We need an aircraft that catches small drones. The users are security crews at airfields and stadiums, who can see an intruder but aren't allowed to jam it or shoot it down. I want a multirotor that finds the intruder by itself at night, throws a net over it and carries the catch, up to 3 kg, a few hundred metres to a safe drop point. It gets two throws per flight. The net is settled: 4.8 m across the corners, and it must be fully open within 9 m so that we stay clear of the target's rotors. Give me 15 minutes in the air while searching. The catch will swing about below, so nothing of ours may foul it. If it snags on a roof we must be able to get away. One dead motor mustn't drop us on a crowd, and a loaded launcher must never go off while someone is handling it.

Ready to fly it should weigh no more than 16 kg, so that two people can lift it. Open, it has 1.9 m across and 0.8 m of height on the launch stand. Folded, without tools, it goes into a 750 x 750 mm bay in the van, 700 mm high. It should take a bad landing at twice its own weight. Dry weather only for now.

We're a start-up and the first crews are waiting, so plan on 50 a year, with parts the crews can swap in the field. I'd like parts and shop work to stay under 12,000 euros apiece. A small machining and sheet-metal shop will build it. They can't work composites, and we can pay for four small moulds at most.

**Design reasoning**

**What the catch does to the aircraft**

The 3 kg catch sets the lift. My mass budget is 12.5 kg, but the pieces and leads add up to about 14.7 kg, because the shop can't work composites and the frame has to be aluminium. I use the heavier figure: 144 N empty and 174 N in tow.

Four rotors or six? Within 1.9 m, four could be about 770 mm across and would have plenty of disc, but one dead motor brings that aircraft down. With six I can stop the opposite rotor too and stay level on four. I choose six two-bladed rotors of 532 mm, about 29 mm apart at the closest. At 5,300 rpm I estimate 45 N each, but four of them would then lift 180 N, only 6 N more than a tow weighs. Longer blades would all but touch their neighbours, so these turn faster: 45 N x (5,900 / 5,300)² = 56 N each, so 336 N together and 224 N on four. That takes motors with a 15 mm stator, about 65 g heavier apiece than with 10 mm. A blade then pulls on its pivot with some 1.3 kN, which is 25 MPa in its root.

Hover takes about 6.25 A per motor at 44.4 V, and 38.5 A with the electronics. Six 22.2 V, 4.5 Ah packs, three in parallel, twice in series, give 13.5 Ah. Using 80% of that gives 16.8 minutes. One big pack would fill the middle of the frame, where the power board and avionics sit, so six small ones slide in between the arms and balance round the middle.

The arms rise 8 degrees, and each motor leans 3 degrees sideways in turn. In hover that lean adds 24 N x sin 3° x 0.57 m = 0.7 N m of yaw per rotor, more than the propeller's own drag torque.

**Getting 1.66 m into a 750 mm bay**

Arms that unplug would mean handling power connectors at every flight. Arms that swing sideways would hit the packs. So each arm folds down on a 5 mm pin, by 95 degrees, or 86 for the side arms, which come to rest on the legs. Full thrust bends the hinge with 56 N x 0.408 m = 23 N m. That presses the arm's root against the back wall of its block, so the quarter-turn key only stops the arm from dropping. The tube, 26 x 0.8 mm, sees 54 MPa where it leaves its socket. The blades swing in along the arms and the antenna masts fold flat.

**Throwing a net from something that floats**

Each net is drawn out by four 23 g weights. At 36 m/s they reach full spread in about 0.2 s and drop only 0.2 m on the way. That is 60 J a shot. A spring with 120 mm of stroke would need 1,000 N to cock it, so I use air: a 70 ml chamber at 25 bar behind each head, filled from one 0.2 l bottle. The barrels splay by 18 degrees, which opens the net to 4.8 m at 7.3 m. More splay would need a bigger head, because the weights already pass the head's rim by only 1 mm.

A gimbal would add mass for little. The open net covers 18 degrees each side of the aim, so the aircraft itself points the heads, with radar and camera fixed beside them.

A shot gives 3.3 N s in about 3 ms, which is 1 kN on average and up to 2.4 kN. Bolted down, that would go straight into the frame and its inertial sensors. Instead the whole payload cradle, roughly 4 kg, slides with its two 12 mm rails in plain bushes. It takes up 1.4 J, and rubber collars that rise to 550 N in 5 mm absorb that. Milled brackets carry the shot from breech to shelf and cheeks, so the printed keel has only bottle, shut-off valve and camera to hold against the jolt.

**Keeping the line clear, and letting go**

Fixed skids would stand in the way of a swinging catch. The legs therefore lift by 68 degrees, which takes the skids' axes from 15 to about 440 mm above ground, well over the tethers' fairlead at 233 mm. A level leg needs about 1 N m. The linkage's levers there are 16 and 33 mm, so the crank sees 0.5 N m, and about 0.6 on the way up, against the servo's rated 1.1.

On landing the servo must carry nothing. I size for 2.5 times the weight: 180 N per skid, 0.17 m out, is 31 N m, over nine times the servo's stall torque. With the leg down, the crank lies 3 degrees past centre on a steel post. The 25 x 0.8 mm leg sees 72 MPa where it leaves its socket, and the two cross rods between the legs about 134 MPa, or twice that if one skid takes it all, so both are 7075.

Each tether has a tear tape for the snatch and a link that parts at 110 N. The aircraft has some 185 N to spare, so it should break free upward. To drop a catch on purpose, the tether's ring hangs on a lever 6 mm from its pivot, and a pin holds the tail at 37 mm. At 110 N the pin carries 18 N, or 23 N if the ring slides to the end of its pocket, and drawing it takes about as much from a 40 N actuator.

**What a machining shop can make fifty times**

Plates are cut by laser, hinges and brackets are milled or turned in 6061, and tubes are sawn from stock. Covers, pods, battery bays and net heads are nylon powder prints, which need no tooling and allow hollow necks and slanting ducts. Only three pieces get a mould: one for each hand of blade, at 300 a year, and one for the rubber skid caps. Motors come as stator and magnet sets, and the shop turns base and bell. Packs, servos, valves, bottle, computer and flight controller are bought.

**Wires, hoses and safe hands**

Power runs from one central board through each hinge, with a turn of slack for the fold, to a controller in the pod. Its aluminium lid is the heat sink. The leads from frame to cradle have slack for the recoil, and the two 10 mm hoses lie wholly on the cradle. Both valves sit behind a safety plug, an arming switch and a transistor that only the flight controller can close, with the pilot's consent. A hand valve shuts the bottle and vents both chambers before anyone touches a head.

The fitter builds arms on the bench, closes the frame over them, adds the landing gear, then lifts in the finished cradle and slides its rails through. Propellers, packs and loaded heads go on last. In the field, packs unlatch, heads come off with one pin, once their tether is let go, and blades with the propeller's cap. An arm needs the upper plate off, which is slower than I'd like.

**Check against the brief**

- 3 kg catch: 336 N against 174 N, on estimated thrust. The motors then average about 0.71 N m, and the front ones give up to 0.80, against 0.9 rated; a 10 mm stator, with 0.6 rated, would allow only short tows. To be tested.
- Net open within 9 m: 7.3 m by geometry; the weights' speed is to be tested.
- Two throws: met, with a head, valve and chamber for each; two fillings take 3.5 of the bottle's 40 litres of free air.
- 15 minutes: 16.8 calculated at 14.7 kg, but only about 14.9 at 16 kg, so the guard may weigh 1.2 kg at most; to be tested with the guard on.
- Finding the target at night: the radar's range and antenna are unproven; to be tested before boards are ordered.
- Nothing fouls the catch: missed. The raised legs are out of its way, but in a wild swing a tether can still rub on bottle or hoses. Both need a smooth guard that a tether slides along, at a little more weight. To be worked out are its run round the hoses and its mount: they reach 190 mm out, where a tether's 110 N makes 21 N m, too much to hang on the printed keel. Then it must be tested in a swing.
- Getting away from a snag: about 75 N in hand straight up, on estimated thrust, where rotors of 45 N would leave some 10 N; to be tested, as are sideways and forward pulls.
- One dead motor: 224 N on four against 174 N with the catch, on estimated thrust, but that doesn't yet show that the catch can be kept over a crowd. The four then carry 43.5 N each on average, and the hardest worked about 51 N of its 56 N, or 55 N with a 1.2 kg guard, which leaves too little for control. Either the rotors need more thrust or the nose less weight. Even 43.5 and 51 N take 1.06 and 1.24 N m against 0.9 rated, so the aircraft must land soon; thrust and heat are to be tested. Control is to be tested, first with a front motor dead: under the heavy nose the rest can keep the aircraft level but not its heading, so it must be steered while it turns.
- Safe handling: three breaks in the circuit, and vented air while a head is fitted; to be tested. Still open are the moments when someone turns the air on or off beside loaded heads: a launch valve that sticks or leaks could then fire, whatever the circuit does. It needs an air valve that is opened, shut and vented from a distance.
- 16 kg: about 14.7 kg by estimate, 2.2 kg over my own budget. That leaves 1.3 kg for the guard, or 1.2 kg if the flying time is to hold; to be weighed with it.
- Open size: met, 1.66 m across and under 0.73 m high.
- Folded size: met, about 670 x 580 x 605 mm, without tools.
- Landing at twice the weight: leg and rods meet it, with 72 and 134 MPa at 2.5 times the weight against a yield of some 500 MPa; the printed skid tee and a landing on one skid are to be tested.
- Dry weather: covers and pods are vented, so it must stay dry.
- Parts swapped in the field: met for packs, heads and blades; missed for an arm, which needs the upper plate off. Its leads need plugs that can be reached with that plate on; the hinge block itself can slide out between the plates once its screws and the lock's knob are off. Under four of the arms those screws also hold a foot that carries landing gear and cradle, so each foot needs screws of its own into the lower plate. Where screws and plugs can go is still to be worked out: the block above the foot, and post and hanger below it, leave hardly any room.
- Shop limits: met, no composites and three moulds.
- 12,000 euros: not costed; bought parts, prints and shop hours have to be priced for 50 a year before release. Sheet, stock tube, printed covers and few moulds serve it.

Another weak spot is the heavy nose, which works the front motors hardest. The tethers hang behind the middle to trim it.

Needed before release, and not in the model below yet: the guard for bottle and hoses, the quicker arm swap, a safe way to turn the air on and off, and more thrust or a lighter nose for flight with a dead motor.

design.py (build123d, millimetres) builds the pieces and their assembly, and ends with product, the parts list, where each made piece names the folder of its shop programs. Its other words: bodies: what moves as one, the first standing still; joins: how the copies of a body hold; joints: a tree, each at 0 in the pose drawn; stops: copies that meet at the end of a range; loops: pins that close a linkage; followers: pushed along until they touch; springs: their two ends; cables: drawn only; order: each copy with the way it comes from, and how far; show: about six seconds of the product at work; yearly: how many are made in a year; spec: the ratings, loads, sizes and flows of such a product; drives: what moves each axis; tools: tool points with their payload; balances: it walks, flies, swims or balances. Part 1 of 5:

FILE: design.py
"""Counter-drone net capture hexacopter: a folding six-rotor carrier with a radar and two gas-fired net heads."""
import functools
import math

from build123d import *


# ---- Centre frame
PLATE_T = 1.5
LOWER_Z, DECK_GAP = 508.5, 46
FLOOR_Z = LOWER_Z + PLATE_T
CEILING_Z = FLOOR_Z + DECK_GAP
DECK_Z = CEILING_Z + PLATE_T
APOTHEM, TAB_W, LOWER_TIP, UPPER_TIP = 152, 50, 189, 185
ARM_ANGLES = range(0, 360, 60)
BAY_ANGLES = range(30, 360, 60)
CLEAR = {2.2: 2.5, 2.5: 2.9, 2.9: 3.2, 3: 3.4, 4: 4.5}  # clearance holes
PITCH = {2.5: 0.45, 3: 0.5, 4: 0.7, 5: 0.8, 10: 1, 16: 1.5, 21: 1.814}
PILOT = {2.2: 1.7, 2.9: 2.3}  # for screws that form their own thread
GLUE_GAP = 0.2  # on the diameter of a bonded socket
LEAD_IN, CLOSE_M3, CLINCH_HOLE = 0.5, 3.2, {3: 4.2, 4: 5.4}
STANDOFF_AT, STANDOFF_L = [(x, y) for x in (-22, 22) for y in (-22, 22)], 12
POWER_BOARD_AF, BOARD_T = 124, 1.6
PACK_PLUG, PACK_DATA, MOTOR_PLUG, SIGNAL_PLUG = (46, 0), (56.5, 0), (60, 0), (50, 0)  # on the power board, for each bay and arm
XT60, XT30 = (7.2, 15.5), (5, 10.6)  # pitch and height of the packs' and the motors' plugs
POWER_PLUGS = {"controller": (-27, 0), "retract": (0, 22), "payload": (0, -25), "link": (0, -16.5)}
LOWER_WAY, UPPER_WAY = (0, 0), (-46, 0)  # cable ways
LOWER_WINDOW, UPPER_WINDOW = (80, 27), (103, 33)  # where they begin and their half width there
SPOKE_WINDOW = [(100, -6, 5), (136, -15, 6), (136, 15, 6), (100, 6, 5)]  # in both plates, behind a hinge block
CORE_WINDOWS = [(22, 44, 6, -44, 0), (22, 44, 6, 44, 0), (48, 28, 6, 0, -49), (48, 28, 6, 0, 49)]  # in the lower plate, over the bottom cover: width, length, corner, x, y
FOOT_T, FOOT_DOWEL, DOWEL_D, PAD_T, HEAD_ROOM = 5, 6, 3, 3, 9  # a foot under four of the hinge blocks carries a gear hanger and a payload post
FOOT_OUTLINE = [(12, 24, 3), (-23, 24, 4), (-31, 4, 10), (-31, -8, 10), (-19, -41, 9), (-4, -41, 9), (3, -24, 4), (12, -24, 3)]  # from the hinge pin

# ---- Arm hinge and lock; x, y and z run from the hinge pin, x outward
HINGE_R, HINGE_Z, ARM_RISE, ARM_FOLD = 171, 517.5, 8, 95
SIDE_ARM_FOLD = 86  # here a side arm's pod lies on its leg
AXIS_UP, ARM_L = 19, 408  # the tube's axis above the pin; pin to motor
ARM_D, ARM_WALL = 26, 0.8
RIVET_HOLE, RIVET_SEAT, ROOT_RIVET = 3.3, 15.3, 27
ROOT_W, ROOT_BACK, ROOT_SWING, LUG_R = 31, -17, 36, 6.5
SOCKET_FROM, ROOT_SHOULDER, SOCKET_TO, WIRE_WAY = 6, 18, 36, 12
ROOT_POCKETS, ROOT_POCKET_DEEP = [(13, 24, 3.2, -7, 18), (7, 7, 3.2, 12.5, 0.5)], 8  # length, height, corner, x, z
LUG_GAP, LUG_GAP_TOP, LUG_GAP_R = 18, 3.5, 6.2  # the root stands on the pin with two lugs
PIN_D, PIN_PLAY = 5, 0.03
BUSH_D, BUSH_L, BUSH_FLANGE_D, BUSH_FLANGE_T = 7, 5, 11, 1
ROOF_Z, ROOF_FRONT, LOCK_BOSS_D, LOCK_BOSS_H = ROOT_SWING + 0.3, 7, 16, 5.5  # the block carries the key in a boss on its roof
CHEEK_IN, CHEEK_OUT, BLOCK_BACK, BLOCK_FRONT, FORK_CORNER = 16.6, 23, -23, 12, 6.5
BLOCK_WINDOW, CABLE_WINDOW = (23, 22, 5.5, -3, 16.5), (26, 28, 5.5, 0, 13)  # in its cheeks and its back: width, height, corner and middle
BLOCK_SCREWS = [(x, y) for x in (-19.5, 8) for y in (-19.8, 19.8)]
LOCK_X, KEY_L, KEY_W, KEY_Z = -7, 12, 6.5, 28.5  # quarter-turn key
KEYHOLE_D, KEYWAY_W, KEYWAY_Z = KEY_L + 0.1, KEY_W + 1.9, 22
LOCK_FLANGE_T, KEY_SEAT_D, JOURNAL_D, LOCK_TURN = 2.5, KEY_L + 0.5, 10, 90
KNOB_H, KNOB_SKIRT, KNOB_NOSE, KNOB_TAIL, KNOB_SEAT = 10.5, 2, 14, 32, 6.5
PEG_R, PEG_D, PEG_SLOT = 14, 5, 5.6  # the knob's stop is a ball plunger
PLUNGER_L, BALL_D, BALL_OUT, DIMPLE_D = 12, 3, 0.9, 2.5  # it clicks into the block at both ends, and lets go at 8 N on the knob's tail
LOCK_GAP, WAVE_GAP = 0.8, 0.6  # working heights of the wave springs under the knob, and under propeller cap and bell; free, they are 1.23 and 1.08

# ---- Batteries; x runs outward from the aircraft's middle
BATTERY_IN, BATTERY_OUT, BATTERY_W, BATTERY_H, BATTERY_Z = 82, 200, 82, 38, 533
BAY_IN, BAY_OUT, BAY_WALL, BAY_PLAY = 77, 172, 2.4, 0.3
BAY_BOSSES = [(128, -48), (128, 48)]
LATCH_X, LATCH_BARB, LATCH_ROOT, LATCH_T, LATCH_H, LATCH_ROOM = 166, 0.8, 136, 3, 22, 4  # the pack's two levers let go at a pinch of 7 N
PACK_TRAVEL, CUSHION, CUSHION_Z, CUSHION_SEAT = 0.8, (30, 12, 5), 525, 0.8  # a pack goes this far past its catches; a foam pad pushes it back on them
BAY_WINDOWS = [(28, 30, 5, 109), (24, 30, 5, 144)]  # length, height, corner, x
BAY_VENT, BAY_VENT_Y = (14, 30, 4), 25  # air to the core
BAY_KEY, BAY_MOUTH, PACK_NOSE = 3.5, 1.5, 2  # a rib in one corner refuses a pack that is upside down
SOCKET_W, SOCKET_Z, BLADES_Y, SIGNAL_PINS = 28, 537, (-9, -3, 3, 9), (-4.5, -1.5, 1.5, 4.5)
WIRE_Z, LOOP_AT, LOOP_R, LOOP_PITCH = 534, (124, 533), 16, 12  # the motor leads pass between the bays, and make one turn that gives 45 to the fold

# ---- Pod, motor and propeller; z runs up the shaft from the arm's axis
CANT, PROP_PHASE = 3, (96, 92, 88, 84, 87, 93)
POD_D, POD_WALL, POD_FOOT, POD_TOP, POD_DECK, LID_T, POD_RIM = 69, 2, -8, 10, 3, 1.5, 1.5
POD_NECK = [(-82, 15, 15, -21), (-77, 15.5, 15.5, -23), (-68, 15.5, 15.5, -22.5), (-58, 15.5, 15.3, -19.5), (-49, 15, 13, -15.5), (-41, 15, 9, -10.5), (-33, 18, 8, -7.6), (-24, 21, 8, -7.4)]  # x, half width, top, bottom
POD_HOLLOW = [(-55, 12.5, 12, -15.5), (-49, 12.5, 10.3, -12.8), (-41, 12.5, 6.4, -7.9), (-35.5, 14.5, 6, -6)]  # in the neck, from the tube's stop to the drum
TUBE_END, POD_CLAMP, CLAMP_SEAT, CLAMP_PLAY, SLIT = -58, (-73, -17.5), 5.5, 0.1, 1
POD_RIVET, POD_VENT_R, POD_VENTS = -70, 28.5, (60, 300)
LID_SCREW_R, LID_SCREW_ANGLES = 29, (0, 120, 240)
ESC_D, ESC_H, ESC_SCREWS = 50, 8, [(0, -21), (0, 21)]
MOTOR_PCD, PHASE_WAY, PHASE_WAY_D, BASE_PILOT = 32, (-18.5, 0), 8.5, 22
MOTOR_SLEEVE_D, MOTOR_PLATE_T, MOTOR_PLATE_RING, MOTOR_PLATE_EAR = 6, 1.5, (20, 28), 10  # the motor's screws clamp metal on metal, and the nylon deck lies between
BASE_D, BASE_TOP = 48, 15
BASE_HOLE_D, BASE_HOLE_R, BASE_HOLE_ANGLES = 7.5, 18.5, (15, 75, 105, 255, 285, 345)  # they lighten the flange between its screws
STATOR_D, STATOR_BORE, STATOR_Z, STATOR_H, STATOR_TEETH, MAGNETS = 60, 20, 20, 15, 24, 28
SHAFT_D, BEARING_D, BEARING_W, BEARING_Z = 6, 15, 5, (8, 33)  # 696 bearings
SLEEVE_L = BEARING_Z[1] - BEARING_Z[0] - BEARING_W - 0.1  # short, so that the spring loads the balls
SHIM_T, SHAFT_FROM, SHAFT_STEP, SHAFT_TO, SHAFT_HEAD = 0.3, 5.5, 39, 46.5, 9
BELL_D, BELL_BORE, BELL_FROM, BELL_TO, BELL_WEB = 67, 64.6, 16, 44, 2.5
BELL_VENTS, BELL_HUB_D, BELL_HOLE = 6, 30, 6.5
HUB_T, BLADE_PIVOT, HUB_POST, POST_D, BOSS_D, CAP_T = 3, 17, 11, 7, 8, 3
SLIP_T, BLADE_ROOT_D, BLADE_ROOT_T, BLADE_SWING = 0.8, 20, 4.4, 107
BLADE_Z = BELL_TO + HUB_T + SLIP_T + BLADE_ROOT_T / 2
CAP_Z = BLADE_Z + BLADE_ROOT_T / 2 + WAVE_GAP
TOP_RPM = 5900  # 150 rpm/V on 44.4 V, less the drop at 22 A and a little for packs that run low
BLADE_LAND = 0.9  # moulded edge
BLADE_ROWS = [(0, 8, -8, 3.8, 0, 0), (8, 8, -8, 3.8, 0, 0), (16, 8.5, -9, 3.8, 1, 0), (26, 10.5, -15, 3.9, 7, 0.3), (40, 14, -26, 4, 15, 0.9), (58, 15.5, -34, 3.9, 19.5, 1.4), (82, 14, -33.5, 3.6, 16, 1.5),
              (112, 11, -31, 3.2, 12.4, 1.3), (146, 8, -28, 2.8, 9.9, 1), (180, 5, -25, 2.3, 8.2, 0.8), (208, 2.5, -23, 1.9, 7.2, 0.7), (228, 0.5, -21.5, 1.6, 6.6, 0.5), (240, -2, -20.5, 1.4, 6.3, 0.4),
              (249, -9, -19.5, 1.2, 6, 0.1)]  # x, leading edge, trailing edge, thickness, angle for 178 of pitch, camber
STUB_AT, STUB_L, STUB_OFF, STUB_W, STUB_CLAMP = 177, 97, 25, 19, -19.5

# ---- Covers, avionics and masts
COVER_ROWS = [(0, 76, 88, 32), (24, 74, 86, 31), (34, 62, 72, 26), (39, 51, 60, 21)]  # height, half width, half length, corner
COVER_WALL, COVER_EARS, EAR_T = 1.2, [(x, y) for x in (-82, 82) for y in (-48, 48)], 2.5
INTAKE_W, INTAKE_Z, INTAKE_RISE, INTAKE_BAR_W, INTAKE_BARS = 64, 9, 18, 1.6, (-24, -16, -8, 0, 8, 16, 24)
BELLY_ROWS = [(0, 60, 76, 22), (-18, 58, 74, 21), (-30, 50, 66, 18)]
GEAR_BOARD, GEAR_BOARD_AT, GEAR_BOARD_HOLES = (64, 38), (0, 47, 486.5), [(-28, -1), (28, -1)]
GEAR_PLUGS = {"supply": (0, -14.5), "right": (25, 10), "left": (-25, 10)}
CONTROLLER, CONTROLLER_AT = (42, 64, 20), (0, -6)
IMU, IMU_AT, BRACKET_T, BRACKET_SCREWS = (32, 26, 17), [(-21, -62), (21, -62)], 3, [(0, -54), (0, -68)]
LINK_UNIT, LINK_AT = (68, 44, 19), (0, 56)
FAN_W, FAN_T, FAN_PITCH, FAN_HOLE, FAN_WAY, FAN_AT = 40, 10, 32, 3.5, 35, (46, 0)  # standard 40 mm fan
TAPE_RIM = 9  # the taped units lie on a rim of this width round a window
MASTS = [(0, -130, 270), (-56, 100, 82), (56, 100, 98)]  # x, y, the way it folds
MAST_PIVOT, MAST_FOLD, MAST_SCREWS = 14, 90, [(-7, 0), (7, 0)]
STEM_D, STEM_L, TONGUE_T, TONGUE_L, FORK_W, ROD_D, ROD_WALL, ROD_FROM = 9, 38, 5, 9, 11, 5, 1, 18
PUCK_D, PUCK_T, PUCK_DOME, PUCK_UP = 61, 11, 5, 139

# ---- Landing gear, on the right side; the left is its mirror image
RAIL_D, RAIL_WALL, EYE_D = 12, 1.5, 18
GEAR_RAIL, GEAR_RAIL_L, HANGER_Y = (106, 487), 274, 124
RAIL_PLAY, DOG_D, DOG_L, DOG_HOLE, SET_SCREW_L = 0.1, 2.5, 2, 2.8, 8  # dog-point screws pin the rail in both hangers and in the head
CROSS_ROD_L, CROSS_ROD_Y = 194, 8  # two lengths of the rails' tube carry the legs' moment from head to head
ROD_SOCKET, ROD_PIN_X, ROD_PIN_L = 30, 90, 18  # they are bonded this deep, and pinned
HEAD_FROM, HEAD_TO, HEAD_H, HEAD_SCREWS, HEAD_HOLE = 82, 124, 17, (87, 119), 4.2
HEAD_NOSE_W, HEAD_NOTCH = 33, (6, 28)  # round the rods' sockets; depth and width in the outer face
HEAD_LUG_H, HEAD_EYE = 9, (5, 10)  # its ends are slim at the screws, and swell round the rail: half the swell's length at its top and its foot
GEAR_GAP, SIDE_T = 51.2, 4
SIDE_OUTLINE = [(82, 496, 3), (124, 496, 2), (127, 493, 2), (167, 493, 3), (169, 481, 6), (169, 467, 3), (162, 461, 3), (162, 448, 1.5), (152, 448, 2), (144, 458, 5), (121, 458, 4), (118.5, 437, 7), (101, 437, 7), (98, 470, 8), (82, 478, 3)]
LEG_PIVOT, LEG_SPLAY, LEG_LIFT, LEG_L = (110, 446), 21.5, 68, 463
LEG_PIN_D, LEG_BUSH_D, KNUCKLE_R = 8, 10, 8.5
LEG_D, LEG_WALL, SKID_D, SKID_WALL, SKID_L = 25, 0.8, 18, 0.8, 520
KNUCKLE_W, ANKLE, LEG_NECK, LEG_FROM, LEG_SOCKET_TO, LEG_SOCKET_D, LEG_CLAMP = 29, 40, 46, 49, 76, 28.8, (-18, -68)
CRANK_AT, CRANK_L, CRANK_R, PAST_CENTRE = (150, 474), 26, 5.5, 3
HORN_D, HORN_T, HORN_SEAT, HORN_SCREWS, CRANK_STUB = 20, 2.5, 7, [(0, -7), (0, 7)], 10
CRANK_BUSH_D, CRANK_BUSH_L, CRANK_BORE = 23, 10, 8  # the crank runs in both side plates, so the servo gives torque only
LINK_T, LINK_PLAY, LINK_PIN_D = 3, 0.3, 4
STOP_D, STOP_ALONG, HOOK_IN, HOOK_R = 6, 14, 2.1, 2.3  # over-centre stop and spring anchor
SERVO_L, SERVO_W, SERVO_AXIS, SERVO_EAR_T, SERVO_UP, SERVO_DOWN = 40.4, 20, 10.1, 2.5, 10, 26.7  # standard servo case
SERVO_SCREWS = [(x, y) for x in (-34.85, 14.65) for y in (-5, 5)]
SERVO_OFF, SERVO_TILT, HORN_FACE = 15, 15, 17  # on pillars behind its plate; from its ears to the face of its horn
COLLAR_AT, COLLAR_H, COLLAR_EYE, COLLAR_CLAMP = 237, 8, (14, -16), -19
SPRING_D, SPRING_COIL, SPRING_WIRE = 6.5, (0.5, 0.8), 0.7
TEE_H, TEE_L, TEE_FROM, TEE_CLAMP = 50, 64, 14, (19, 42)
TEE_D, TEE_FOOT_D, TEE_SLEEVE_D, TEE_RIB_T = 30, 33, 24, 7  # the socket swells toward the skid, and a rib runs out along it each way
TEE_BOLT, TEE_BOLT_SEAT = 30, 16.5  # a bolt through the leg keeps the skid in line
CAP_D, CAP_L, CAP_END, DAMPER_D, DAMPER_L = 30, 26, 5, 27, 18

# ---- Cradle
RAIL_X, RAIL_Z, RAIL_L, PAYLOAD_WALL, POST_Y = 77.5, 445, 300, 1, 130
POST_STEM, POST_FLANGE, POST_EYE, POST_FLATS, POST_BORE, POST_THREAD = 12, 20, 22, 14, 14, 9
BUFFER_D, BUFFER_BORE, BUFFER_L, BUFFER_SQUEEZE, RECOIL = 22, 13, 19, 0.5, 5  # the rails slide in plain bushes; two loose rubber collars take a shot's 3.3 N s in 5 mm, at 550 N
CLAMP_W, CLAMP_BOLT, CLAMP_SLIT = 12, 11.5, 2.5
CLAMP_Y = POST_Y - POST_FLATS / 2 - BUSH_FLANGE_T - BUFFER_L - CLAMP_W / 2
CRADLE_Z, CRADLE_T = RAIL_Z + EYE_D / 2, 2
CRADLE_X, CRADLE_FRONT, CRADLE_REAR = 64, -240.5, 90
SHEET_T, BEND_R, FLANGE_W, NOSE_W, NOSE_H = 1.5, 1.5, 15, 21, 78
FLANGE_SCREW_X, FLANGE_SCREWS_Y = 56, (-221, -100, 78)
CHEEK_HOLE, CHEEK_HOLES = 68, range(-190, CRADLE_REAR, 78)  # round, so that the web carries a shot's shear
SHELF_T = 2.5
WHIP_AT, WHIP_D, WHIP_L = (0, 100), 10, 72  # the payload radio's antenna hangs behind the keel
HOOD, HOOD_Y, HOOD_WALL = (98, 156, 44), 8, 1.6  # its ends are this thick, for the switch; sides and roof are as the covers'
HOOD_SCREWS = [(x, y) for x in (-44.5, 44.5) for y in (-65.5, 81.5)]
SWITCH_AT, PLUG_AT = (-18, 34), (18, 34)  # in the hood's rear wall
LAUNCH_BOARD, LAUNCH_BOARD_Y, LAUNCH_HOLES, SPACER_L = (88, 62), -26, [(x, y) for x in (-20, 20) for y in (-26, 26)], 8
LAUNCH_PLUGS = {"supply": (0, -25), "right valve": (11, -25), "left valve": (-11, -25), "right release": (34, -26), "left release": (-34, -26),
                "switch": (-34, 26), "safety": (34, 26), "computer": (0, 26), "radar": (39, 9), "radio": (39, -9), "permit": (-34, -17)}
COMPUTER, COMPUTER_Y, CONVERTER, CONVERTER_Y, RADIO, RADIO_Y = (76, 50, 22), 54, (58, 37, 13), -140, (54, 70, 20), -30
CASES = {"Flight controller": CONTROLLER, "Inertial unit": IMU, "Radio link": LINK_UNIT, "Payload radio": RADIO, "Mission computer": COMPUTER, "Converter": CONVERTER}
PORT, PORTS = (9, 6, 5), {  # the units' sockets: width, height and depth; the face, and the place on it
    "Flight controller": {"mast 1": ("top", 14, -10), "mast 2": ("top", -14, 22), "mast 3": ("top", 14, 22), "unit 1": ("top", -8, -24), "unit 2": ("top", 8, -24), "radio": ("top", 0, 22), "fan": ("top", 12, 6),
                          "board": ("left", -5, 12), "permit": ("left", 7, 12)},
    "Inertial unit": {"controller": ("top", 0, 0)},
    "Radio link": {"controller": ("top", 0, -12), "right": ("left", 5.5, 9.5), "left": ("left", -5.5, 9.5)},
    "Payload radio": {"board": ("front", 0, 9), "antenna": ("rear", -14, 9)},
    "Mission computer": {"board": ("front", 22, 13), "camera": ("front", -22, 13), "link": ("rear", 24, 11)},
    "Converter": {"supply": ("top", 14, 0), "board": ("rear", -10, 6)}}

# ---- Radar; z runs forward from the joint with its back
RADAR_W, RADAR_H, RADAR_D, RADAR_Z, RADAR_Y, RADAR_R = 206, 81, 46.5, 405, -292, 8
BACK_T, BACK_WEB, BACK_PAD, RADAR_WALL, RADAR_FRONT = 7, 2.5, 4.5, 4, 4
HOUSING_D = RADAR_D - BACK_T
WINDOW, WINDOW_X, WINDOW_CORNER, WINDOW_R, WINDOW_T, WINDOW_LIP = 64, 62, 8, 7, 2, 3
WINDOW_PLAY, PANE_T = 0.2, 4  # before the patches a window is half a wave thick, so that it doesn't reflect
FIN_PITCH, FIN_GAP, FIN_DEEP, FACE_DEEP, FACE_FINS, EDGE_FINS, FIN_END = 5.4, 2.5, 1.5, 2.5, 11, 35, 7
END_FINS, WINDOW_RIM = 11, 1.5  # short grooves run in from the edges toward each window, and leave it this rim
BLANK_X, BLANK_Z = 78, 31  # spare mounting holes on top
BACK_SCREWS = [(x, y) for x in (-96, 0, 96) for y in (-33.5, 33.5)]
RADAR_MOUNTS = [(x, y) for x in (-76, 76) for y in (-21, 21)]
CORD_D, CORD_GROOVE, CORD_DEEP, RADAR_SOCKET = 1.4, 1.7, 1.1, (0, 0)
ANTENNA_BOARD, ANTENNA_Z, PROCESSOR_BOARD, STACK_L, BOARD_THREAD = (196, 56), 29.5, (110, 56), 10, 5.2
STACK_THREAD = 4.7  # the pillars' holes end short of the face grooves
RADAR_PLUGS = {"socket": (-46, -12), "processor": (49, -10), "antenna": (87, -16)}
STACK_AT, ANTENNA_ENDS = [(x, y) for x in (-22, 22) for y in (-23, 23)], [(-94.5, 0), (94.5, 0)]
FRONT_CHIPS, PEDESTAL_D, HEAT_PAD = [(-WINDOW_X, 20), (WINDOW_X, 20), (0, 10), (0, -10)], 12, (8, 1)  # amplifiers, receiver, transmitter and regulator give their heat to the housing
REAR_CHIPS, CHIP_H, APERTURE_TO = [(22, 0, 12), (-40, -10, 8)], 1.6, 13  # processor and converter give theirs to the back: x, y, pedestal

# ---- Launchers; z runs forward from the head's rear face
GUN_X, GUN_Z, GUN_Y = 56, 305, -305
HEAD_D, HEAD_L, RING_L, HEAD_REAR_D, RIBS, RIB_H, LID_D, FOAM_T = 106, 93, 30, 46, 56, 1.6, 94, 8
BARREL_D, BARREL_WALL, BARREL_R, BARREL_Z, BARREL_L, BARREL_SPLAY = 16, 2.2, 12.5, 17, 67, 18  # the splay spreads the net within its reach
BARREL_ANGLES, NET_Z, GAS_WAY = (45, 135, 225, 315), 31, 10
HEAD_HOLLOW = [(12, NET_Z), (12, 18, 2), (26.5, 18, 2), (32, NET_Z)]  # between the barrels, round the core that holds the ducts and bears the net
SPIGOT_D, SPIGOT_L, SPIGOT_FLANGE, SPIGOT_PCD = 22, 22, 5, 34
SPIGOT_NOSE, SPIGOT_STEP, SPIGOT_SEAL = 18, 12, 18  # the slim nose takes its O-ring past the pin's hole
BREECH_D, BREECH_FLANGE_D, BREECH_FLANGE_L, BREECH_FLATS = 28, 42, 16, 29.5
BRACKET_EYE_D, BRACKET_EYE_L, BRACKET_BLEND, BRACKET_WEB, BRACKET_LAND = 36, 20, 8.5, 8, 10  # a recoil bracket takes each shot's 2.4 kN into shelf and cheek
BRACKET_BOLTS, BRACKET_END = (-228, -214, -88, -72), 6
DETENT_OFF, DETENT_AT, DETENT_HOLE, DETENT_TURN = 10.5, 7, 5.2, 45  # the pin is turned so that its ring passes keel and bracket
CLOCKING_HOLE, KEY_RIB = 6, 4.5  # one screw's head clocks the net head, and two ribs of the bracket the breech
VALVE_D, VALVE_L, VALVE_THREAD, HOSE_Y, HOSE_TILT, COUPLER_L = 44, 104, 16, -105, 21, 56
WEIGHT_L, WEIGHT_SEAL = 19, 9  # 23 g each, which 70 ml at 25 bar bring to 36 m/s
KEEL_FRONT, KEEL_BACK, KEEL_REAR, KEEL_WALL = -215, -189, 20, 3.5
KEEL_SECTION = [(48.5, 357.5, 0), (48.5, 350, 1), (30, 346, 10), (6, 347, 9), (6, 286, 14), (36, 247, 3), (23, 227, 2)]
KEEL_FLANGE = (20, 4)  # along the web's lower edge, against a tether's side pull
KEEL_WINDOWS = [(19, 48, 6, -202, 314), (66, 52, 10, -134, 320), (66, 52, 10, -50, 320), (20, 44, 8, 1, 317)]  # through neck and web: length, height, corner, y, z
KEEL_POCKET, KEEL_POCKET_X, KEEL_POCKET_DEEP = (24, 19, 4), 20, 8  # in the bar, under the shelf
KEEL_SCREWS = [(-40, -202), (40, -202), (0, -172), (0, -90), (0, 10)]
BOTTLE_D, BOTTLE_Z, BOTTLE_FROM, BOTTLE_TO, OUTLET_L = 50, 250, -58, 112, 16
BAND_D, BAND_L, BAND_SLIT, LINER_T, GUARD_PLAY = 60, 20, 3, 2, 3  # the slit rear band grips the bottle through a rubber liner; the front one is a guard that stands clear
SHUTOFF, SHUTOFF_Y, SHUTOFF_SCREWS, BOTTLE_THREAD = (32, 36, 28), -102, [(-10, -115), (10, -115)], 21  # the shut-off valve, with its G1/2 socket for the bottle
SHUTOFF_TURN, SHUTOFF_PEG_R, SHUTOFF_PEG_D = 90, 8, 3
FAIRLEAD_AT, FAIRLEAD_D, FAIRLEAD_REACH = (-50, 233), 14, 48  # the tethers' fairlead
CAMERA_Z, LENS_D, LENS_Y, CAMERA_SCREWS = 242, 25, -262, (-17, 17)
RELEASE_X, RELEASE_Y, RELEASE_DROP, RELEASE_STROKE = 33, 24, 13, 12  # the tethers hang behind the middle, so that a catch trims the heavy nose
LEVER_DROP, LEVER_EYE, LEVER_L, LEVER_T, LEVER_SWING, LEVER_HEEL = 11, 4, 42, 3, 110, (5, 1.5)  # the ring hangs on a lever, whose tail lays under a fifth of the pull on the pin
TETHER_RING, RING_AT, RING_POCKET, PIN_LAP = (12, 2.5), 6, (9, 3.3), 5  # bore and wire; from the pivot, the ring and its pocket's end; the web over it; the pin under the tail
FORK_T, FORK_BACK, FORK_GUIDE, FORK_H, FORK_WEB, FORK_SCREWS = 12, -5, (43, 53), 17, 4, (0, 48)
PULLER, PULLER_Y, PULLER_SCREWS = (15, 36, 21), 86, (-12, 12)

# ---- The detent pin that holds a net head, as sold
DETENT_PIN_D = 5  # pin diameter
DETENT_PIN_GRIP = 30  # grip length, shoulder to ball
DETENT_PIN_TIP = 6  # length past the grip
DETENT_PIN_BALL = 2  # ball diameter
DETENT_PIN_OUT = 0.45  # how far the ball stands out
DETENT_PIN_SHOULDER = 8  # shoulder diameter
DETENT_PIN_ST = 2  # shoulder thickness
DETENT_PIN_TAB = 8  # height of the flattened end above the shoulder
DETENT_PIN_TT = 3  # thickness of the flattened end
DETENT_PIN_EYE = 2.4  # hole for the ring
DETENT_PIN_WIRE = 1.5  # ring wire
DETENT_PIN_RING = 22  # ring, outer diameter

# ---- The grommets in the frame's plates, as sold
RUBBER_GROMMET_HOLE = 20  # hole in the panel
RUBBER_GROMMET_T = 1.5  # panel thickness
RUBBER_GROMMET_BORE = 15  # bore, for the cable
RUBBER_GROMMET_OD = 25  # flange diameter
RUBBER_GROMMET_F = 2  # flange thickness, each side
RUBBER_GROMMET_H = 5.5  # height over all
RUBBER_GROMMET_SKIN = 0  # skin that closes the bore at the outer face, 0 if open

# ---- The blind rivets that clock the arm tubes, as sold
BLIND_RIVET_D = 3.2  # body diameter
BLIND_RIVET_GRIP = 3.15  # stack that it is set in
BLIND_RIVET_HEAD = 6.7  # head diameter
BLIND_RIVET_RIM = 0.45  # thickness of the head's rim, over the sheet
BLIND_RIVET_CROWN = 1.3  # height of the head over the sheet
BLIND_RIVET_SINK = 0.0  # depth of the 120 degree countersink, 0 for a dome head
BLIND_RIVET_BULB = 4.6  # diameter of the set blind end
BLIND_RIVET_MANDREL = 2  # mandrel diameter

X, Y, Z = Vector(1, 0, 0), Vector(0, 1, 0), Vector(0, 0, 1)
UP, DOWN = (Align.CENTER, Align.CENTER, Align.MIN), (Align.CENTER, Align.CENTER, Align.MAX)
CUT = Mode.SUBTRACT
SIDES = (1, -1)


# ================================================================ Helpers
def polar(radius, angle):
    return radius * math.cos(math.radians(angle)), radius * math.sin(math.radians(angle))


def turned(point, angle):
    """A point of a plan, turned about the origin; a corner radius stays with it."""
    c, s = polar(1, angle)
    return (point[0] * c - point[1] * s, point[0] * s + point[1] * c, *point[2:])


def at(point, way=Z, across=None):
    """A place whose z looks along way."""
    return Location(Plane(point, x_dir=across, z_dir=way))


def profile(corners):
    """A polygon; a third number rounds that corner."""
    if sum(a[0] * b[1] - b[0] * a[1] for a, b in zip(corners, [*corners[1:], corners[0]])) < 0:
        corners = corners[::-1]
    points, turns = [Vector(*c[:2]) for c in corners], []
    for k, (here, corner) in enumerate(zip(points, corners)):
        back, ahead = (points[k - 1] - here).normalized(), (points[(k + 1) % len(points)] - here).normalized()
        r, half = corner[2] if len(corner) > 2 else 0, math.radians(back.get_angle(ahead)) / 2
        turns.append([here + back * r / math.tan(half), here + (back + ahead).normalized() * (r / math.sin(half) - r), here + ahead * r / math.tan(half)] if r else [here])
    edges = []
    for turn, following in zip(turns, [*turns[1:], turns[0]]):
        edges += [Edge.make_three_point_arc(*turn)] if len(turn) > 1 else []
        edges += [Edge.make_line(turn[-1], following[0])] if (turn[-1] - following[0]).length > 1e-6 else []
    return Face(Wire(edges))


def lobes(*circles):
    """The outline that a band takes round circles (x, y, r), listed anticlockwise."""
    ways = [math.degrees(math.atan2(b[1] - a[1], b[0] - a[0]) - math.acos((a[2] - b[2]) / math.dist(a[:2], b[:2]))) for a, b in zip(circles, [*circles[1:], circles[0]])]
    edges = []
    for k, circle in enumerate(circles):
        rim = lambda c, angle: Vector(c[0], c[1]) + Vector(*polar(c[2], angle))
        before, after = ways[k - 1], ways[k - 1] + (ways[k] - ways[k - 1]) % 360
        edges.append(Edge.make_three_point_arc(rim(circle, before), rim(circle, (before + after) / 2), rim(circle, after)))
        edges.append(Edge.make_line(rim(circle, after), rim(circles[(k + 1) % len(circles)], after)))
    return Face(Wire(edges))


def spin(*runs, mode=Mode.ADD):
    """Revolves runs of corners (radius, z) about z. One run is closed on the axis; a second is the bore."""
    corners = [*runs[0], *runs[1][::-1]] if len(runs) > 1 else [(0, runs[0][0][1]), *runs[0], (0, runs[0][-1][1])]
    revolve(Plane.XZ * profile(corners), Axis.Z, mode=mode)


def slab(sketch, start, end, plane=Plane.XY, mode=Mode.ADD):
    """Extrudes a sketch from start to end along the plane's normal."""
    extrude(plane.offset(start) * sketch, end - start, dir=plane.z_dir, mode=mode)


def block(x, y, z, mode=Mode.ADD):
    """A box between pairs of limits."""
    with Locations([(sum(x) / 2, sum(y) / 2, sum(z) / 2)]):
        Box(abs(x[1] - x[0]), abs(y[1] - y[0]), abs(z[1] - z[0]), mode=mode)


def boss(places, d, height):
    with Locations(*places):
        Cylinder(d / 2, height, align=UP)


def bore(places, d, depth):
    with Locations(*places):
        Cylinder(d / 2, depth, align=DOWN, mode=CUT)


def lead_in(places, d, size=LEAD_IN):
    """Chamfers the mouths of bores."""
    with Locations(*places):
        Cone(d / 2, d / 2 + size, size, align=DOWN, mode=CUT)


def tapped(places, d, depth):
    """Blind threads, drilled three pitches deeper."""
    bore(places, d, depth)
    bore(places, d - PITCH[d], depth + 3 * PITCH[d])


def on(points, z, way=Z):
    """Places at the points of a plan, at height z."""
    return [at((x, y, z), way, X) for x, y in points]


def rounded(width, length, r, x=0, y=0):
    return profile([(x + i * width / 2, y + j * length / 2, r) for i, j in ((-1, -1), (1, -1), (1, 1), (-1, 1))])


def clamp_seats(x, z, seat=CLAMP_SEAT):
    """Hole, head seat and nut pocket of an M3 screw across a slit, along y."""
    bore([at((x, 20, z), Y)], CLEAR[3], 40)
    bore([at((x, seat, z), -Y)], 6.4, 20)
    with Locations(at((x, -seat, z), -Y, X)):
        add(Solid.extrude(Face(Wire.make_polygon([polar(3.35, a) for a in range(0, 360, 60)])), Z * 20), mode=CUT)


FRONT = Plane.XZ  # sketches in x and z; its normal is -y
SIDE = Plane.YZ  # sketches in y and z; its normal is +x
RISE = Rot(0, -ARM_RISE, 0)


# ================================================================ Centre frame
FOLD_STOP = HINGE_R - (LUG_R - (HINGE_Z - LOWER_Z) * math.cos(math.radians(ARM_FOLD - ARM_RISE))) / math.sin(math.radians(ARM_FOLD - ARM_RISE))
NOTCH_R, FOOT_Z, FOOT_ANGLE = FOLD_STOP - PAD_T, LOWER_Z - FOOT_T, ARM_ANGLES[1]
HANGERS = [(i * GEAR_RAIL[0], j * HANGER_Y) for i in SIDES for j in SIDES]
POSTS = [(i * RAIL_X, j * POST_Y) for i in SIDES for j in SIDES]
FOOT_SCREWS = [turned((HINGE_R + x, y), FOOT_ANGLE) for x, y in BLOCK_SCREWS]
DOWEL_SEAT = round(DOWEL_D - 0.03, 2)  # pressed in
DOWELS = [(x, y - math.copysign(FOOT_DOWEL, y)) for x, y in HANGERS + POSTS]
BLOCK_HOLES = [turned((HINGE_R + x, y), a) for a in ARM_ANGLES for x, y in BLOCK_SCREWS]
BAY_HOLES = [turned(p, a) for a in BAY_ANGLES for p in BAY_BOSSES]
MAST_HOLES = [(x + u, y + v) for x, y, way in MASTS for u, v in (turned(p, way) for p in MAST_SCREWS)]
FAN_HOLES = [(FAN_AT[0] + i * FAN_PITCH / 2, FAN_AT[1] + j * FAN_PITCH / 2) for i in SIDES for j in SIDES]


def deck_outline(tip, notch=()):
    root, half = (APOTHEM - TAB_W / 4) / math.cos(math.radians(30)), TAB_W / 2
    corners = [(root, -half, 12), (tip, -half, 3), *notch, (tip, half, 3), (root, half, 12)]
    return profile([turned(c, a) for a in ARM_ANGLES for c in corners])


def bay_window(angle, inner, half):
    outer, wide = APOTHEM - 12, BATTERY_W / 2 - 3
    return profile([turned(c, angle) for c in ((inner, -half, 8), (outer, -wide, 8), (outer, wide, 8), (inner, half, 8))])


def spoke_window(angle):
    return profile([turned(c, angle) for c in SPOKE_WINDOW])


def make_lower_plate():
    notch = [(LOWER_TIP, -CHEEK_IN, 1), (NOTCH_R, -CHEEK_IN, 1), (NOTCH_R, CHEEK_IN, 1), (LOWER_TIP, CHEEK_IN, 1)]
    with BuildPart() as plate:
        slab(deck_outline(LOWER_TIP, notch), 0, PLATE_T)
        for angle in BAY_ANGLES:
            slab(bay_window(angle, *LOWER_WINDOW), 0, PLATE_T, mode=CUT)
        for angle in ARM_ANGLES:
            slab(spoke_window(angle), 0, PLATE_T, mode=CUT)
        for window in CORE_WINDOWS:
            slab(rounded(*window), 0, PLATE_T, mode=CUT)
        bore(on([LOWER_WAY], PLATE_T), RUBBER_GROMMET_HOLE, PLATE_T)
        bore(on(BLOCK_HOLES, PLATE_T), CLOSE_M3, PLATE_T)
        bore(on(HANGERS + POSTS, PLATE_T), HEAD_ROOM, PLATE_T)
        bore(on(BAY_HOLES + STANDOFF_AT, PLATE_T), CLINCH_HOLE[3], PLATE_T)
    return plate.part


def make_frame_foot():
    """The right rear one, on both sides of z = 0; turned over, it is the left."""
    front, back = FOOT_OUTLINE[0][0], NOTCH_R - HINGE_R
    corners = [*FOOT_OUTLINE, (front, -CHEEK_IN, 1), (back, -CHEEK_IN, 1), (back, CHEEK_IN, 1), (front, CHEEK_IN, 1)]
    with BuildPart() as foot:
        slab(profile([turned((HINGE_R + x, y, r), FOOT_ANGLE) for x, y, r in corners]), -FOOT_T / 2, FOOT_T / 2)
        bore(on(FOOT_SCREWS, FOOT_T), CLOSE_M3, 2 * FOOT_T)
        bore(on([HANGERS[0], POSTS[0]], FOOT_T), CLEAR[4], 2 * FOOT_T)
        bore(on(DOWELS[::4], FOOT_T), DOWEL_SEAT, 2 * FOOT_T)
    return foot.part


def make_fold_pad():
    """A folded arm falls on it; z = 0 lies on the foot."""
    with BuildPart() as pad:
        slab(rounded(ROOT_W - 1, FOOT_T, 0.5), 0, PAD_T)
    return pad.part


def make_upper_plate():
    r = LOCK_BOSS_D / 2 + 0.25
    root = HINGE_R + LOCK_X - r
    notch = [(UPPER_TIP, -r, 1), (root, -r, r - 0.1), (root, r, r - 0.1), (UPPER_TIP, r, 1)]  # for the block's boss
    with BuildPart() as plate:
        slab(deck_outline(UPPER_TIP, notch), 0, PLATE_T)
        for angle in BAY_ANGLES:
            if angle != MASTS[0][2]:
                slab(bay_window(angle, *UPPER_WINDOW), 0, PLATE_T, mode=CUT)
        for angle in ARM_ANGLES:
            if not 0 < angle < 180:  # the rear spokes carry the masts
                slab(spoke_window(angle), 0, PLATE_T, mode=CUT)
        for (width, length, _), middle in ((CONTROLLER, CONTROLLER_AT), (LINK_UNIT, LINK_AT)):
            slab(rounded(width - 2 * TAPE_RIM, length - 2 * TAPE_RIM, 5, *middle), 0, PLATE_T, mode=CUT)
        slack = math.degrees((PEG_SLOT - PEG_D) / 2 / PEG_R)
        with BuildSketch():
            with PolarLocations(HINGE_R + LOCK_X, len(ARM_ANGLES)):
                SlotArc(Edge.make_circle(PEG_R, start_angle=180 + slack, end_angle=180 + LOCK_TURN - slack), PEG_SLOT)
        extrude(amount=PLATE_T, mode=CUT)
        bore(on([UPPER_WAY], PLATE_T), RUBBER_GROMMET_HOLE, PLATE_T)
        bore(on([FAN_AT], PLATE_T), FAN_WAY, PLATE_T)
        bore(on(BLOCK_HOLES, PLATE_T), CLOSE_M3, PLATE_T)
        bore(on(BAY_HOLES + MAST_HOLES + BRACKET_SCREWS, PLATE_T), CLEAR[2.9], PLATE_T)
        bore(on(COVER_EARS + FAN_HOLES, PLATE_T), CLINCH_HOLE[3], PLATE_T)
    return plate.part


def make_hinge_block():
    low, high = FLOOR_Z - HINGE_Z, CEILING_Z - HINGE_Z
    fork = lambda more: profile([(ROOT_BACK - more, -CHEEK_IN - more, FORK_CORNER + more), (BLOCK_FRONT, -CHEEK_IN - more), (BLOCK_FRONT, CHEEK_IN + more), (ROOT_BACK - more, CHEEK_IN + more, FORK_CORNER + more)])
    with BuildPart() as hinge:
        slab(rounded(BLOCK_FRONT - BLOCK_BACK, 2 * CHEEK_OUT, 2, (BLOCK_FRONT + BLOCK_BACK) / 2), low, high)
        boss(on([(LOCK_X, 0)], high), LOCK_BOSS_D, LOCK_BOSS_H)
        slab(fork(0), low, ROOF_Z, mode=CUT)
        loft([Pos(0, 0, low) * fork(LEAD_IN), Pos(0, 0, low + LEAD_IN) * fork(0)], ruled=True, mode=CUT)
        block((BLOCK_BACK, ROOT_BACK), (-HEAD_ROOM, HEAD_ROOM), (low, low + 1), CUT)  # room for the head of the post's screw
        slab(profile([(-CHEEK_IN, low), (CHEEK_IN, low), (CHEEK_IN, ROOF_Z, 5.2), (-CHEEK_IN, ROOF_Z, 5.2)]), ROOT_BACK, BLOCK_FRONT, SIDE, CUT)
        block((ROOF_FRONT, BLOCK_FRONT), (-CHEEK_IN, CHEEK_IN), (ROOF_Z, high), CUT)
        slab(rounded(*BLOCK_WINDOW), -CHEEK_OUT, CHEEK_OUT, FRONT, CUT)
        slab(rounded(*CABLE_WINDOW), BLOCK_BACK, ROOT_BACK + FORK_CORNER, SIDE, CUT)
        bore([at((0, CHEEK_OUT, 0), Y)], PIN_D, 2 * CHEEK_OUT)
        bore(on([(LOCK_X, 0)], high + LOCK_BOSS_H), JOURNAL_D, LOCK_BOSS_H)
        bore(on([(LOCK_X, 0)], high), KEY_SEAT_D, high - ROOF_Z)
        bore(on([(LOCK_X - PEG_R, 0), (LOCK_X, -PEG_R)], high), DIMPLE_D, 1)
        tapped(on(BLOCK_SCREWS, high) + on(BLOCK_SCREWS, low, -Z), 3, 7.5)
    return hinge.part


def make_arm_root():
    half, axis = ROOT_W / 2, RISE * Pos(0, 0, AXIS_UP)
    along = lambda u, w, r=0: (*turned((u, w), ARM_RISE), r)
    shoulder, top = ROOT_SHOULDER, AXIS_UP + half
    back_top = math.sqrt(ROOT_SWING ** 2 - ROOT_BACK ** 2)
    with BuildPart() as root:
        slab(profile([along(shoulder, top), along(-3, top, 8), (ROOT_BACK, back_top - 0.4, 1), (ROOT_BACK, 9, 3), along(-4, -LUG_R, LUG_R), along(shoulder, -LUG_R, 2)]), -half, half, FRONT)
        boss([axis * at((shoulder, 0, 0), X)], ROOT_W - 0.4, SOCKET_TO - shoulder)
        bore([axis * at((SOCKET_TO, 0, 0), X)], ARM_D + GLUE_GAP, SOCKET_TO - SOCKET_FROM)
        bore([axis * at((SOCKET_FROM, 0, 0), X)], WIRE_WAY, 30)
        lead_in([axis * at((SOCKET_TO, 0, 0), X)], ARM_D + GLUE_GAP)
        bore([axis * at((ROOT_RIVET, half, 0), Y)], RIVET_HOLE, half)
        bore([at((0, half, 0), Y)], BUSH_D, ROOT_W)
        lead_in([at((0, j * half, 0), Y * j) for j in SIDES], BUSH_D)
        for j in SIDES:
            for pocket in ROOT_POCKETS:
                slab(rounded(*pocket), j * (half - ROOT_POCKET_DEEP), j * half, FRONT, CUT)
        slab(rounded(LUG_GAP, 2 * ROOT_W, LUG_GAP_R, 0, LUG_GAP_TOP - ROOT_W), ROOT_BACK, SOCKET_TO, Plane(RISE * SIDE.location), CUT)
        bore(on([(LOCK_X, 0)], 40), KEYHOLE_D, 41 - KEY_Z)  # the keyhole
        slab(lobes((ROOT_BACK - 5, 0, KEYWAY_W / 2), (LOCK_X + 2, 0, KEYWAY_W / 2)), KEYWAY_Z, 40, mode=CUT)
    return root.part


def pin_outline(d, grip, groove, clip):
    """A headed pin with a groove for an E-clip; z = 0 is under its head."""
    r, end = (d - PIN_PLAY) / 2, -grip - clip - 1.7
    return [(r - 0.3, end), (r, end + 0.3), (r, -grip - clip - 0.15), (groove / 2, -grip - clip - 0.15), (groove / 2, -grip - 0.1), (r, -grip - 0.1), (r, 0), (d / 2 + 1.5, 0), (d / 2 + 1.5, 1.2), (d / 2 + 1.2, 1.5)]


HINGE_PIN = pin_outline(PIN_D, 2 * CHEEK_OUT, 4, 0.7)
LEG_PIN = pin_outline(LEG_PIN_D, GEAR_GAP + 2 * SIDE_T, 6, 0.7)
LINK_SPAN = KNUCKLE_W + 2 * (LINK_PLAY + LINK_T)
LINK_PIN = pin_outline(LINK_PIN_D, LINK_SPAN, 3.2, 0.6)


def make_turned(*runs):
    with BuildPart() as piece:
        spin(*runs)
    return piece.part


def make_hinge_pin():
    return make_turned(HINGE_PIN)


KEY_FOOT = HINGE_Z + KEY_Z - CEILING_Z  # z = 0 is the upper plate's underside
KEY_SHOULDER, JOURNAL_R = LOCK_BOSS_H + LOCK_GAP, (JOURNAL_D - 0.06) / 2
KEY_TOP = KEY_SHOULDER + KNOB_SEAT - 2
PLUNGER_NOSE = BALL_OUT - (BALL_D - math.sqrt(BALL_D ** 2 - DIMPLE_D ** 2)) / 2
LOCK_KEY = [(KEY_L / 2 - 0.4, KEY_FOOT), (KEY_L / 2, KEY_FOOT + 0.4), (KEY_L / 2, 0), (JOURNAL_R, 0), (JOURNAL_R, KEY_TOP - 0.3), (JOURNAL_R - 0.3, KEY_TOP)]


def make_lock_key():
    with BuildPart() as key:
        spin(LOCK_KEY)
        for i in SIDES:
            block((i * KEY_W / 2, i * KEY_L), (-KEY_L, KEY_L), (KEY_FOOT, -LOCK_FLANGE_T), CUT)
            block((i * KEY_W / 2, i * KEY_L), (-KEY_L, KEY_L), (KEY_SHOULDER, KEY_TOP), CUT)
        tapped(on([(0, 0)], KEY_TOP), 3, 7)
    return key.part

def make_lock_knob():
    """z = 0 lies on the wave spring."""
    low = PLATE_T + 0.5 - KEY_SHOULDER
    with BuildPart() as knob:
        slab(lobes((KNOB_NOSE - 6, 0, 6), (0, 0.01, 10), (4.5 - KNOB_TAIL, 0, 4.5), (0, -0.01, 10)), -KNOB_SKIRT, KNOB_H - 5)
        slab(lobes((KNOB_NOSE - 5.5, 0, 5), (4.6 - KNOB_TAIL, 0, 4)), KNOB_H - 5, KNOB_H)
        fillet(knob.edges().group_by(Axis.Z)[-1], 0.8)
        bore(on([(0, 0)], 0), LOCK_BOSS_D + 0.8, KNOB_SKIRT)
        boss([(-PEG_R, 0, low)], 2 * PEG_D - 0.5, KNOB_H - low)
        bore(on([(-PEG_R, 0)], KNOB_H), PEG_D - PITCH[PEG_D], KNOB_H - low)  # the plunger forms its own thread, which keeps it set
        slab(rounded(KEY_W + 0.3, JOURNAL_D + 0.4, 0.3), 0, KNOB_SEAT - 2, mode=CUT)
        bore(on([(0, 0)], KNOB_H), CLEAR[3], KNOB_H)
        bore(on([(0, 0)], KNOB_H), 6.4, KNOB_H - KNOB_SEAT)
        for x in (8, -21.5, -27):
            slab(rounded(4, 4.4, 1, x), KNOB_H - 6, KNOB_H, mode=CUT)
        bore(on([(x, j * 5) for x in (-7, -3.5, 3.5, 7) for j in SIDES], KNOB_H), 1.6, 5)  # grip
    return knob.part


def make_battery_bay():
    inner = BATTERY_W / 2 + BAY_PLAY
    outer, low, high = inner + BAY_WALL, BATTERY_Z - BATTERY_H / 2, BATTERY_Z + BATTERY_H / 2 + BAY_PLAY
    mouth = lambda x, more: SIDE.offset(x) * rounded(2 * (inner + more), high - low + 2 * more, 0, 0, (low + high) / 2)
    with BuildPart() as bay:
        block((BAY_IN, BAY_OUT), (-outer, outer), (FLOOR_Z, CEILING_Z))
        block((BAY_IN + 3, BAY_OUT), (-inner, inner), (low, high), CUT)
        block((BAY_IN + 3, BAY_OUT), (4 - inner, inner - 4), (FLOOR_Z, CEILING_Z), CUT)
        block((BAY_IN, BAY_IN + 3), (-SOCKET_W / 2 - 0.2, SOCKET_W / 2 + 0.2), (SOCKET_Z, CEILING_Z), CUT)
        for window in BAY_WINDOWS:
            slab(rounded(*window, BATTERY_Z), -outer, outer, FRONT, CUT)
        slab(rounded(CUSHION[0] + 0.6, CUSHION[1] + 0.6, 1, 0, CUSHION_Z), BAY_IN + 3 - CUSHION_SEAT, BAY_IN + 3, SIDE, CUT)
        for j in SIDES:
            slab(rounded(*BAY_VENT, j * BAY_VENT_Y, BATTERY_Z), BAY_IN, BAY_IN + 3, SIDE, CUT)
            block((BAY_IN, BAY_IN + 14), (j * (inner - 5), j * outer), (WIRE_Z - 9, WIRE_Z + 9), CUT)
            block((LATCH_X - 6, LATCH_X + PACK_TRAVEL), (j * inner, j * outer), (BATTERY_Z - 6.5, BATTERY_Z + 6.5), CUT)  # the pack's barb catches here
        slab(profile([(BAY_IN + 3, inner), (BAY_IN + 3, inner - BAY_KEY), (BAY_OUT - BAY_MOUTH - 1, inner - BAY_KEY), (BAY_OUT - BAY_MOUTH, inner - BAY_KEY + 1), (BAY_OUT - BAY_MOUTH, inner)]), high - BAY_KEY, high)
        loft([mouth(BAY_OUT - BAY_MOUTH, 0), mouth(BAY_OUT, BAY_MOUTH)], ruled=True, mode=CUT)
        for x, y in BAY_BOSSES:
            block((x - 1.2, x + 1.2), (math.copysign(outer, y), y), (FLOOR_Z, CEILING_Z))
        boss(on(BAY_BOSSES, FLOOR_Z), 7, DECK_GAP)
        boss(on(BAY_BOSSES, LOWER_Z + 0.2), 3.9, PLATE_T)
        bore(on(BAY_BOSSES, CEILING_Z), PILOT[2.9], 10)
    return bay.part


def make_pack_cushion():
    """Drawn free; the pack squeezes it by 28%, with about 15 N."""
    with BuildPart() as cushion:
        slab(rounded(*CUSHION[:2], 1), 0, CUSHION[2])
    return cushion.part


def octagon(z, x, y, corner, less=0):
    x, y, corner = x - less, y - less, corner - 0.6 * less
    half = [(x, corner - y), (x, y - corner), (x - corner, y), (corner - x, y)]
    return Pos(0, 0, z) * profile([(i * u, i * v, 12 - less) for i in SIDES for u, v in half])


def shell(rows, wall):
    """A faceted cover through rows, open at the first."""
    way = math.copysign(1, rows[-1][0])
    loft([octagon(*row) for row in rows], ruled=True)
    loft([octagon(row[0] - way * wall * k / (len(rows) - 1), *row[1:], wall) for k, row in enumerate(rows)], ruled=True, mode=CUT)


def make_top_cover():
    y, half = COVER_ROWS[0][2], INTAKE_W / 2
    with BuildPart() as cover:
        shell(COVER_ROWS, COVER_WALL)
        for u, v in COVER_EARS:
            slab(rounded(12, 11, 2.5, u - math.copysign(1.2, u), v), 0, EAR_T)
        bore(on(COVER_EARS, EAR_T), CLEAR[3], EAR_T)
        for k in range(-4, 5):  # vents at the rear
            slab(rounded(2.4, 12, 1, 6 * k, 15), -y - 1, 8 - y, FRONT, CUT)
        with BuildSketch(FRONT.offset(y + 1)):  # the arched intake at the front
            with BuildLine():
                ThreePointArc((-half, INTAKE_Z + INTAKE_RISE / 2), (0, INTAKE_Z + INTAKE_RISE), (half, INTAKE_Z + INTAKE_RISE / 2))
                Polyline((half, INTAKE_Z + INTAKE_RISE / 2), (half, INTAKE_Z), (-half, INTAKE_Z), (-half, INTAKE_Z + INTAKE_RISE / 2))
            make_face()
            with Locations(*[(x, INTAKE_Z) for x in INTAKE_BARS]):
                Rectangle(INTAKE_BAR_W, 3 * INTAKE_RISE, mode=CUT)
        extrude(amount=14, dir=Y, mode=CUT)
        for u, side in ((34, 1), (-34, -1), (34, -1)):  # cable exits
            slab(rounded(9, 16, 3, u, 0), side * (y - 5), side * (y + 1), FRONT, CUT)
    return cover.part


def make_bottom_cover():
    floor, (x, y) = BELLY_ROWS[-1][0], BELLY_ROWS[0][1:3]
    board = [(GEAR_BOARD_AT[0] + u, GEAR_BOARD_AT[1] + v) for u, v in GEAR_BOARD_HOLES]
    with BuildPart() as cover:
        shell(BELLY_ROWS, COVER_WALL)
        boss(on(STANDOFF_AT, floor), 10.5, -floor)
        bore(on(STANDOFF_AT, floor, -Z), 7.5, -floor - 2)
        bore(on(STANDOFF_AT, 0), CLEAR[3], 2)
        boss(on(board, floor), 6, GEAR_BOARD_AT[2] - LOWER_Z - floor)
        bore(on(board, GEAR_BOARD_AT[2] - LOWER_Z), PILOT[2.2], 5.4)
        slab(rounded(2 * CROSS_ROD_Y + RAIL_D + 2, 2 * (LOWER_Z - GEAR_RAIL[1] + RAIL_D / 2 + 1), 5.5), -x - 1, x + 1, SIDE, CUT)
        slab(rounded(10, 20, 3, 42), -x - 1, x + 1, SIDE, CUT)  # servo leads
        slab(rounded(26, 22, 4), -y - 1, 5 - y, FRONT, CUT)  # payload leads
        for k in range(-3, 4):
            slab(rounded(2.4, 22, 1, 6 * k, -46), floor, floor + 2, mode=CUT)  # vents
    return cover.part


def make_unit_bracket():
    y = IMU_AT[0][1]
    with BuildPart() as bracket:
        slab(rounded(2 * IMU_AT[1][0] + IMU[0] + 2, IMU[1] + 2, 3, 0, y), 0, BRACKET_T)
        slab(rounded(2 * IMU_AT[1][0] - IMU[0] - 0.6, IMU[1], 2, 0, y), BRACKET_T, 11)
        bore(on(BRACKET_SCREWS, 0, -Z), PILOT[2.9], 9)
    return bracket.part


def make_mast_base():
    """The origin is the pivot; the mast folds toward +x."""
    r = STEM_D / 2
    with BuildPart() as base:
        slab(profile([(-11, -MAST_PIVOT), (11, -MAST_PIVOT), (11, -r), (8, -r), (6, -1, 3), (5, 6, 4), (-8, 6, 2), (-11, -3, 4)]), -FORK_W / 2, FORK_W / 2, FRONT)
        block((-r, 12), (-TONGUE_T / 2 - 0.05, TONGUE_T / 2 + 0.05), (-r, 7), CUT)
        bore([at((0, FORK_W, 0), Y)], 3.2, 2 * FORK_W)
        bore(on(MAST_SCREWS, -MAST_PIVOT, -Z), PILOT[2.9], 8.6)
    return base.part


MAST_STEM = [(STEM_D / 2 - 2, -3.4), (STEM_D / 2, -0.2), (STEM_D / 2, STEM_L - 6), (STEM_D / 2 - 1, STEM_L)]


def make_mast_stem():
    with BuildPart() as stem:
        spin(MAST_STEM)
        for j in SIDES:
            block((-STEM_D, STEM_D), (j * TONGUE_T / 2, j * STEM_D), (-STEM_D, TONGUE_L), CUT)
        bore([at((0, STEM_D, 0), Y)], 3.1, 2 * STEM_D)
        bore(on([(0, 0)], STEM_L), ROD_D + GLUE_GAP, STEM_L - ROD_FROM)
    return stem.part


def make_tube(d, wall, length):
    """Along z from 0; without a wall it is a rod."""
    with BuildPart() as tube:
        Cylinder(d / 2, length, align=UP)
        if wall:
            Cylinder(d / 2 - wall, length, align=UP, mode=CUT)
    return tube.part


TUBES = {"Arm tube": (ARM_D, ARM_WALL, ARM_L + TUBE_END - SOCKET_FROM), "Leg tube": (LEG_D, LEG_WALL, LEG_L - TEE_FROM - LEG_FROM), "Skid": (SKID_D, SKID_WALL, SKID_L),
         "Gear rail": (RAIL_D, RAIL_WALL, GEAR_RAIL_L), "Payload rail": (RAIL_D, PAYLOAD_WALL, RAIL_L), "Cross rod": (RAIL_D, RAIL_WALL, CROSS_ROD_L),
         "Mast rod": (ROD_D, ROD_WALL, PUCK_UP - ROD_FROM), "Skid damper": (DAMPER_D, (DAMPER_D - SKID_D + 0.4) / 2, DAMPER_L),
         "Rail buffer": (BUFFER_D, (BUFFER_D - BUFFER_BORE) / 2, BUFFER_L + BUFFER_SQUEEZE)}


def rivet_holes(hand):
    """Where the rivets pass an arm's tube: one clocks it in the bonded root, and two hold the pod at its cant."""
    return [Pos(0, 0, along - SOCKET_FROM) * Rot(0, 0, turn) * at((ARM_D / 2, 0, 0), X) for along, turn in ((ROOT_RIVET, 0), *[(ARM_L + POD_RIVET, hand * CANT + side) for side in (0, 180)])]


def make_arm_tube(hand=1):
    with BuildPart() as tube:
        add(make_tube(*TUBES["Arm tube"]))
        bore(rivet_holes(hand), RIVET_HOLE, ARM_D / 4)
    return tube.part


def make_mirrored_arm_tube():
    return make_arm_tube(-1)


def make_mast_rod():
    return make_tube(*TUBES["Mast rod"])


# ================================================================ Pod, motor and propeller
MOTOR_SCREWS = [polar(MOTOR_PCD / 2, a) for a in (45, 135, 225, 315)]
BASE_HOLES = [polar(BASE_HOLE_R, a) for a in BASE_HOLE_ANGLES]
LID_SCREWS = [polar(LID_SCREW_R, a) for a in LID_SCREW_ANGLES]
HUB_POSTS, BLADE_PIVOTS = [(0, -HUB_POST), (0, HUB_POST)], [(BLADE_PIVOT, 0), (-BLADE_PIVOT, 0)]


def egg(x, half, top, bottom):
    """A section of the pod's neck: round at the tube, squarer toward the drum."""
    power = 2 / (2 + max(0, x - TUBE_END) / 25)
    full = lambda v: math.copysign(abs(v) ** power, v)
    points = [(x, half * full(c), (top if s > 0 else -bottom) * full(s)) for c, s in (polar(1, a + 11.25) for a in [22.5 * k for k in range(16)])]
    return Face(Wire([Edge.make_spline([Vector(p) for p in points], periodic=True, parameters=list(range(17)))]))
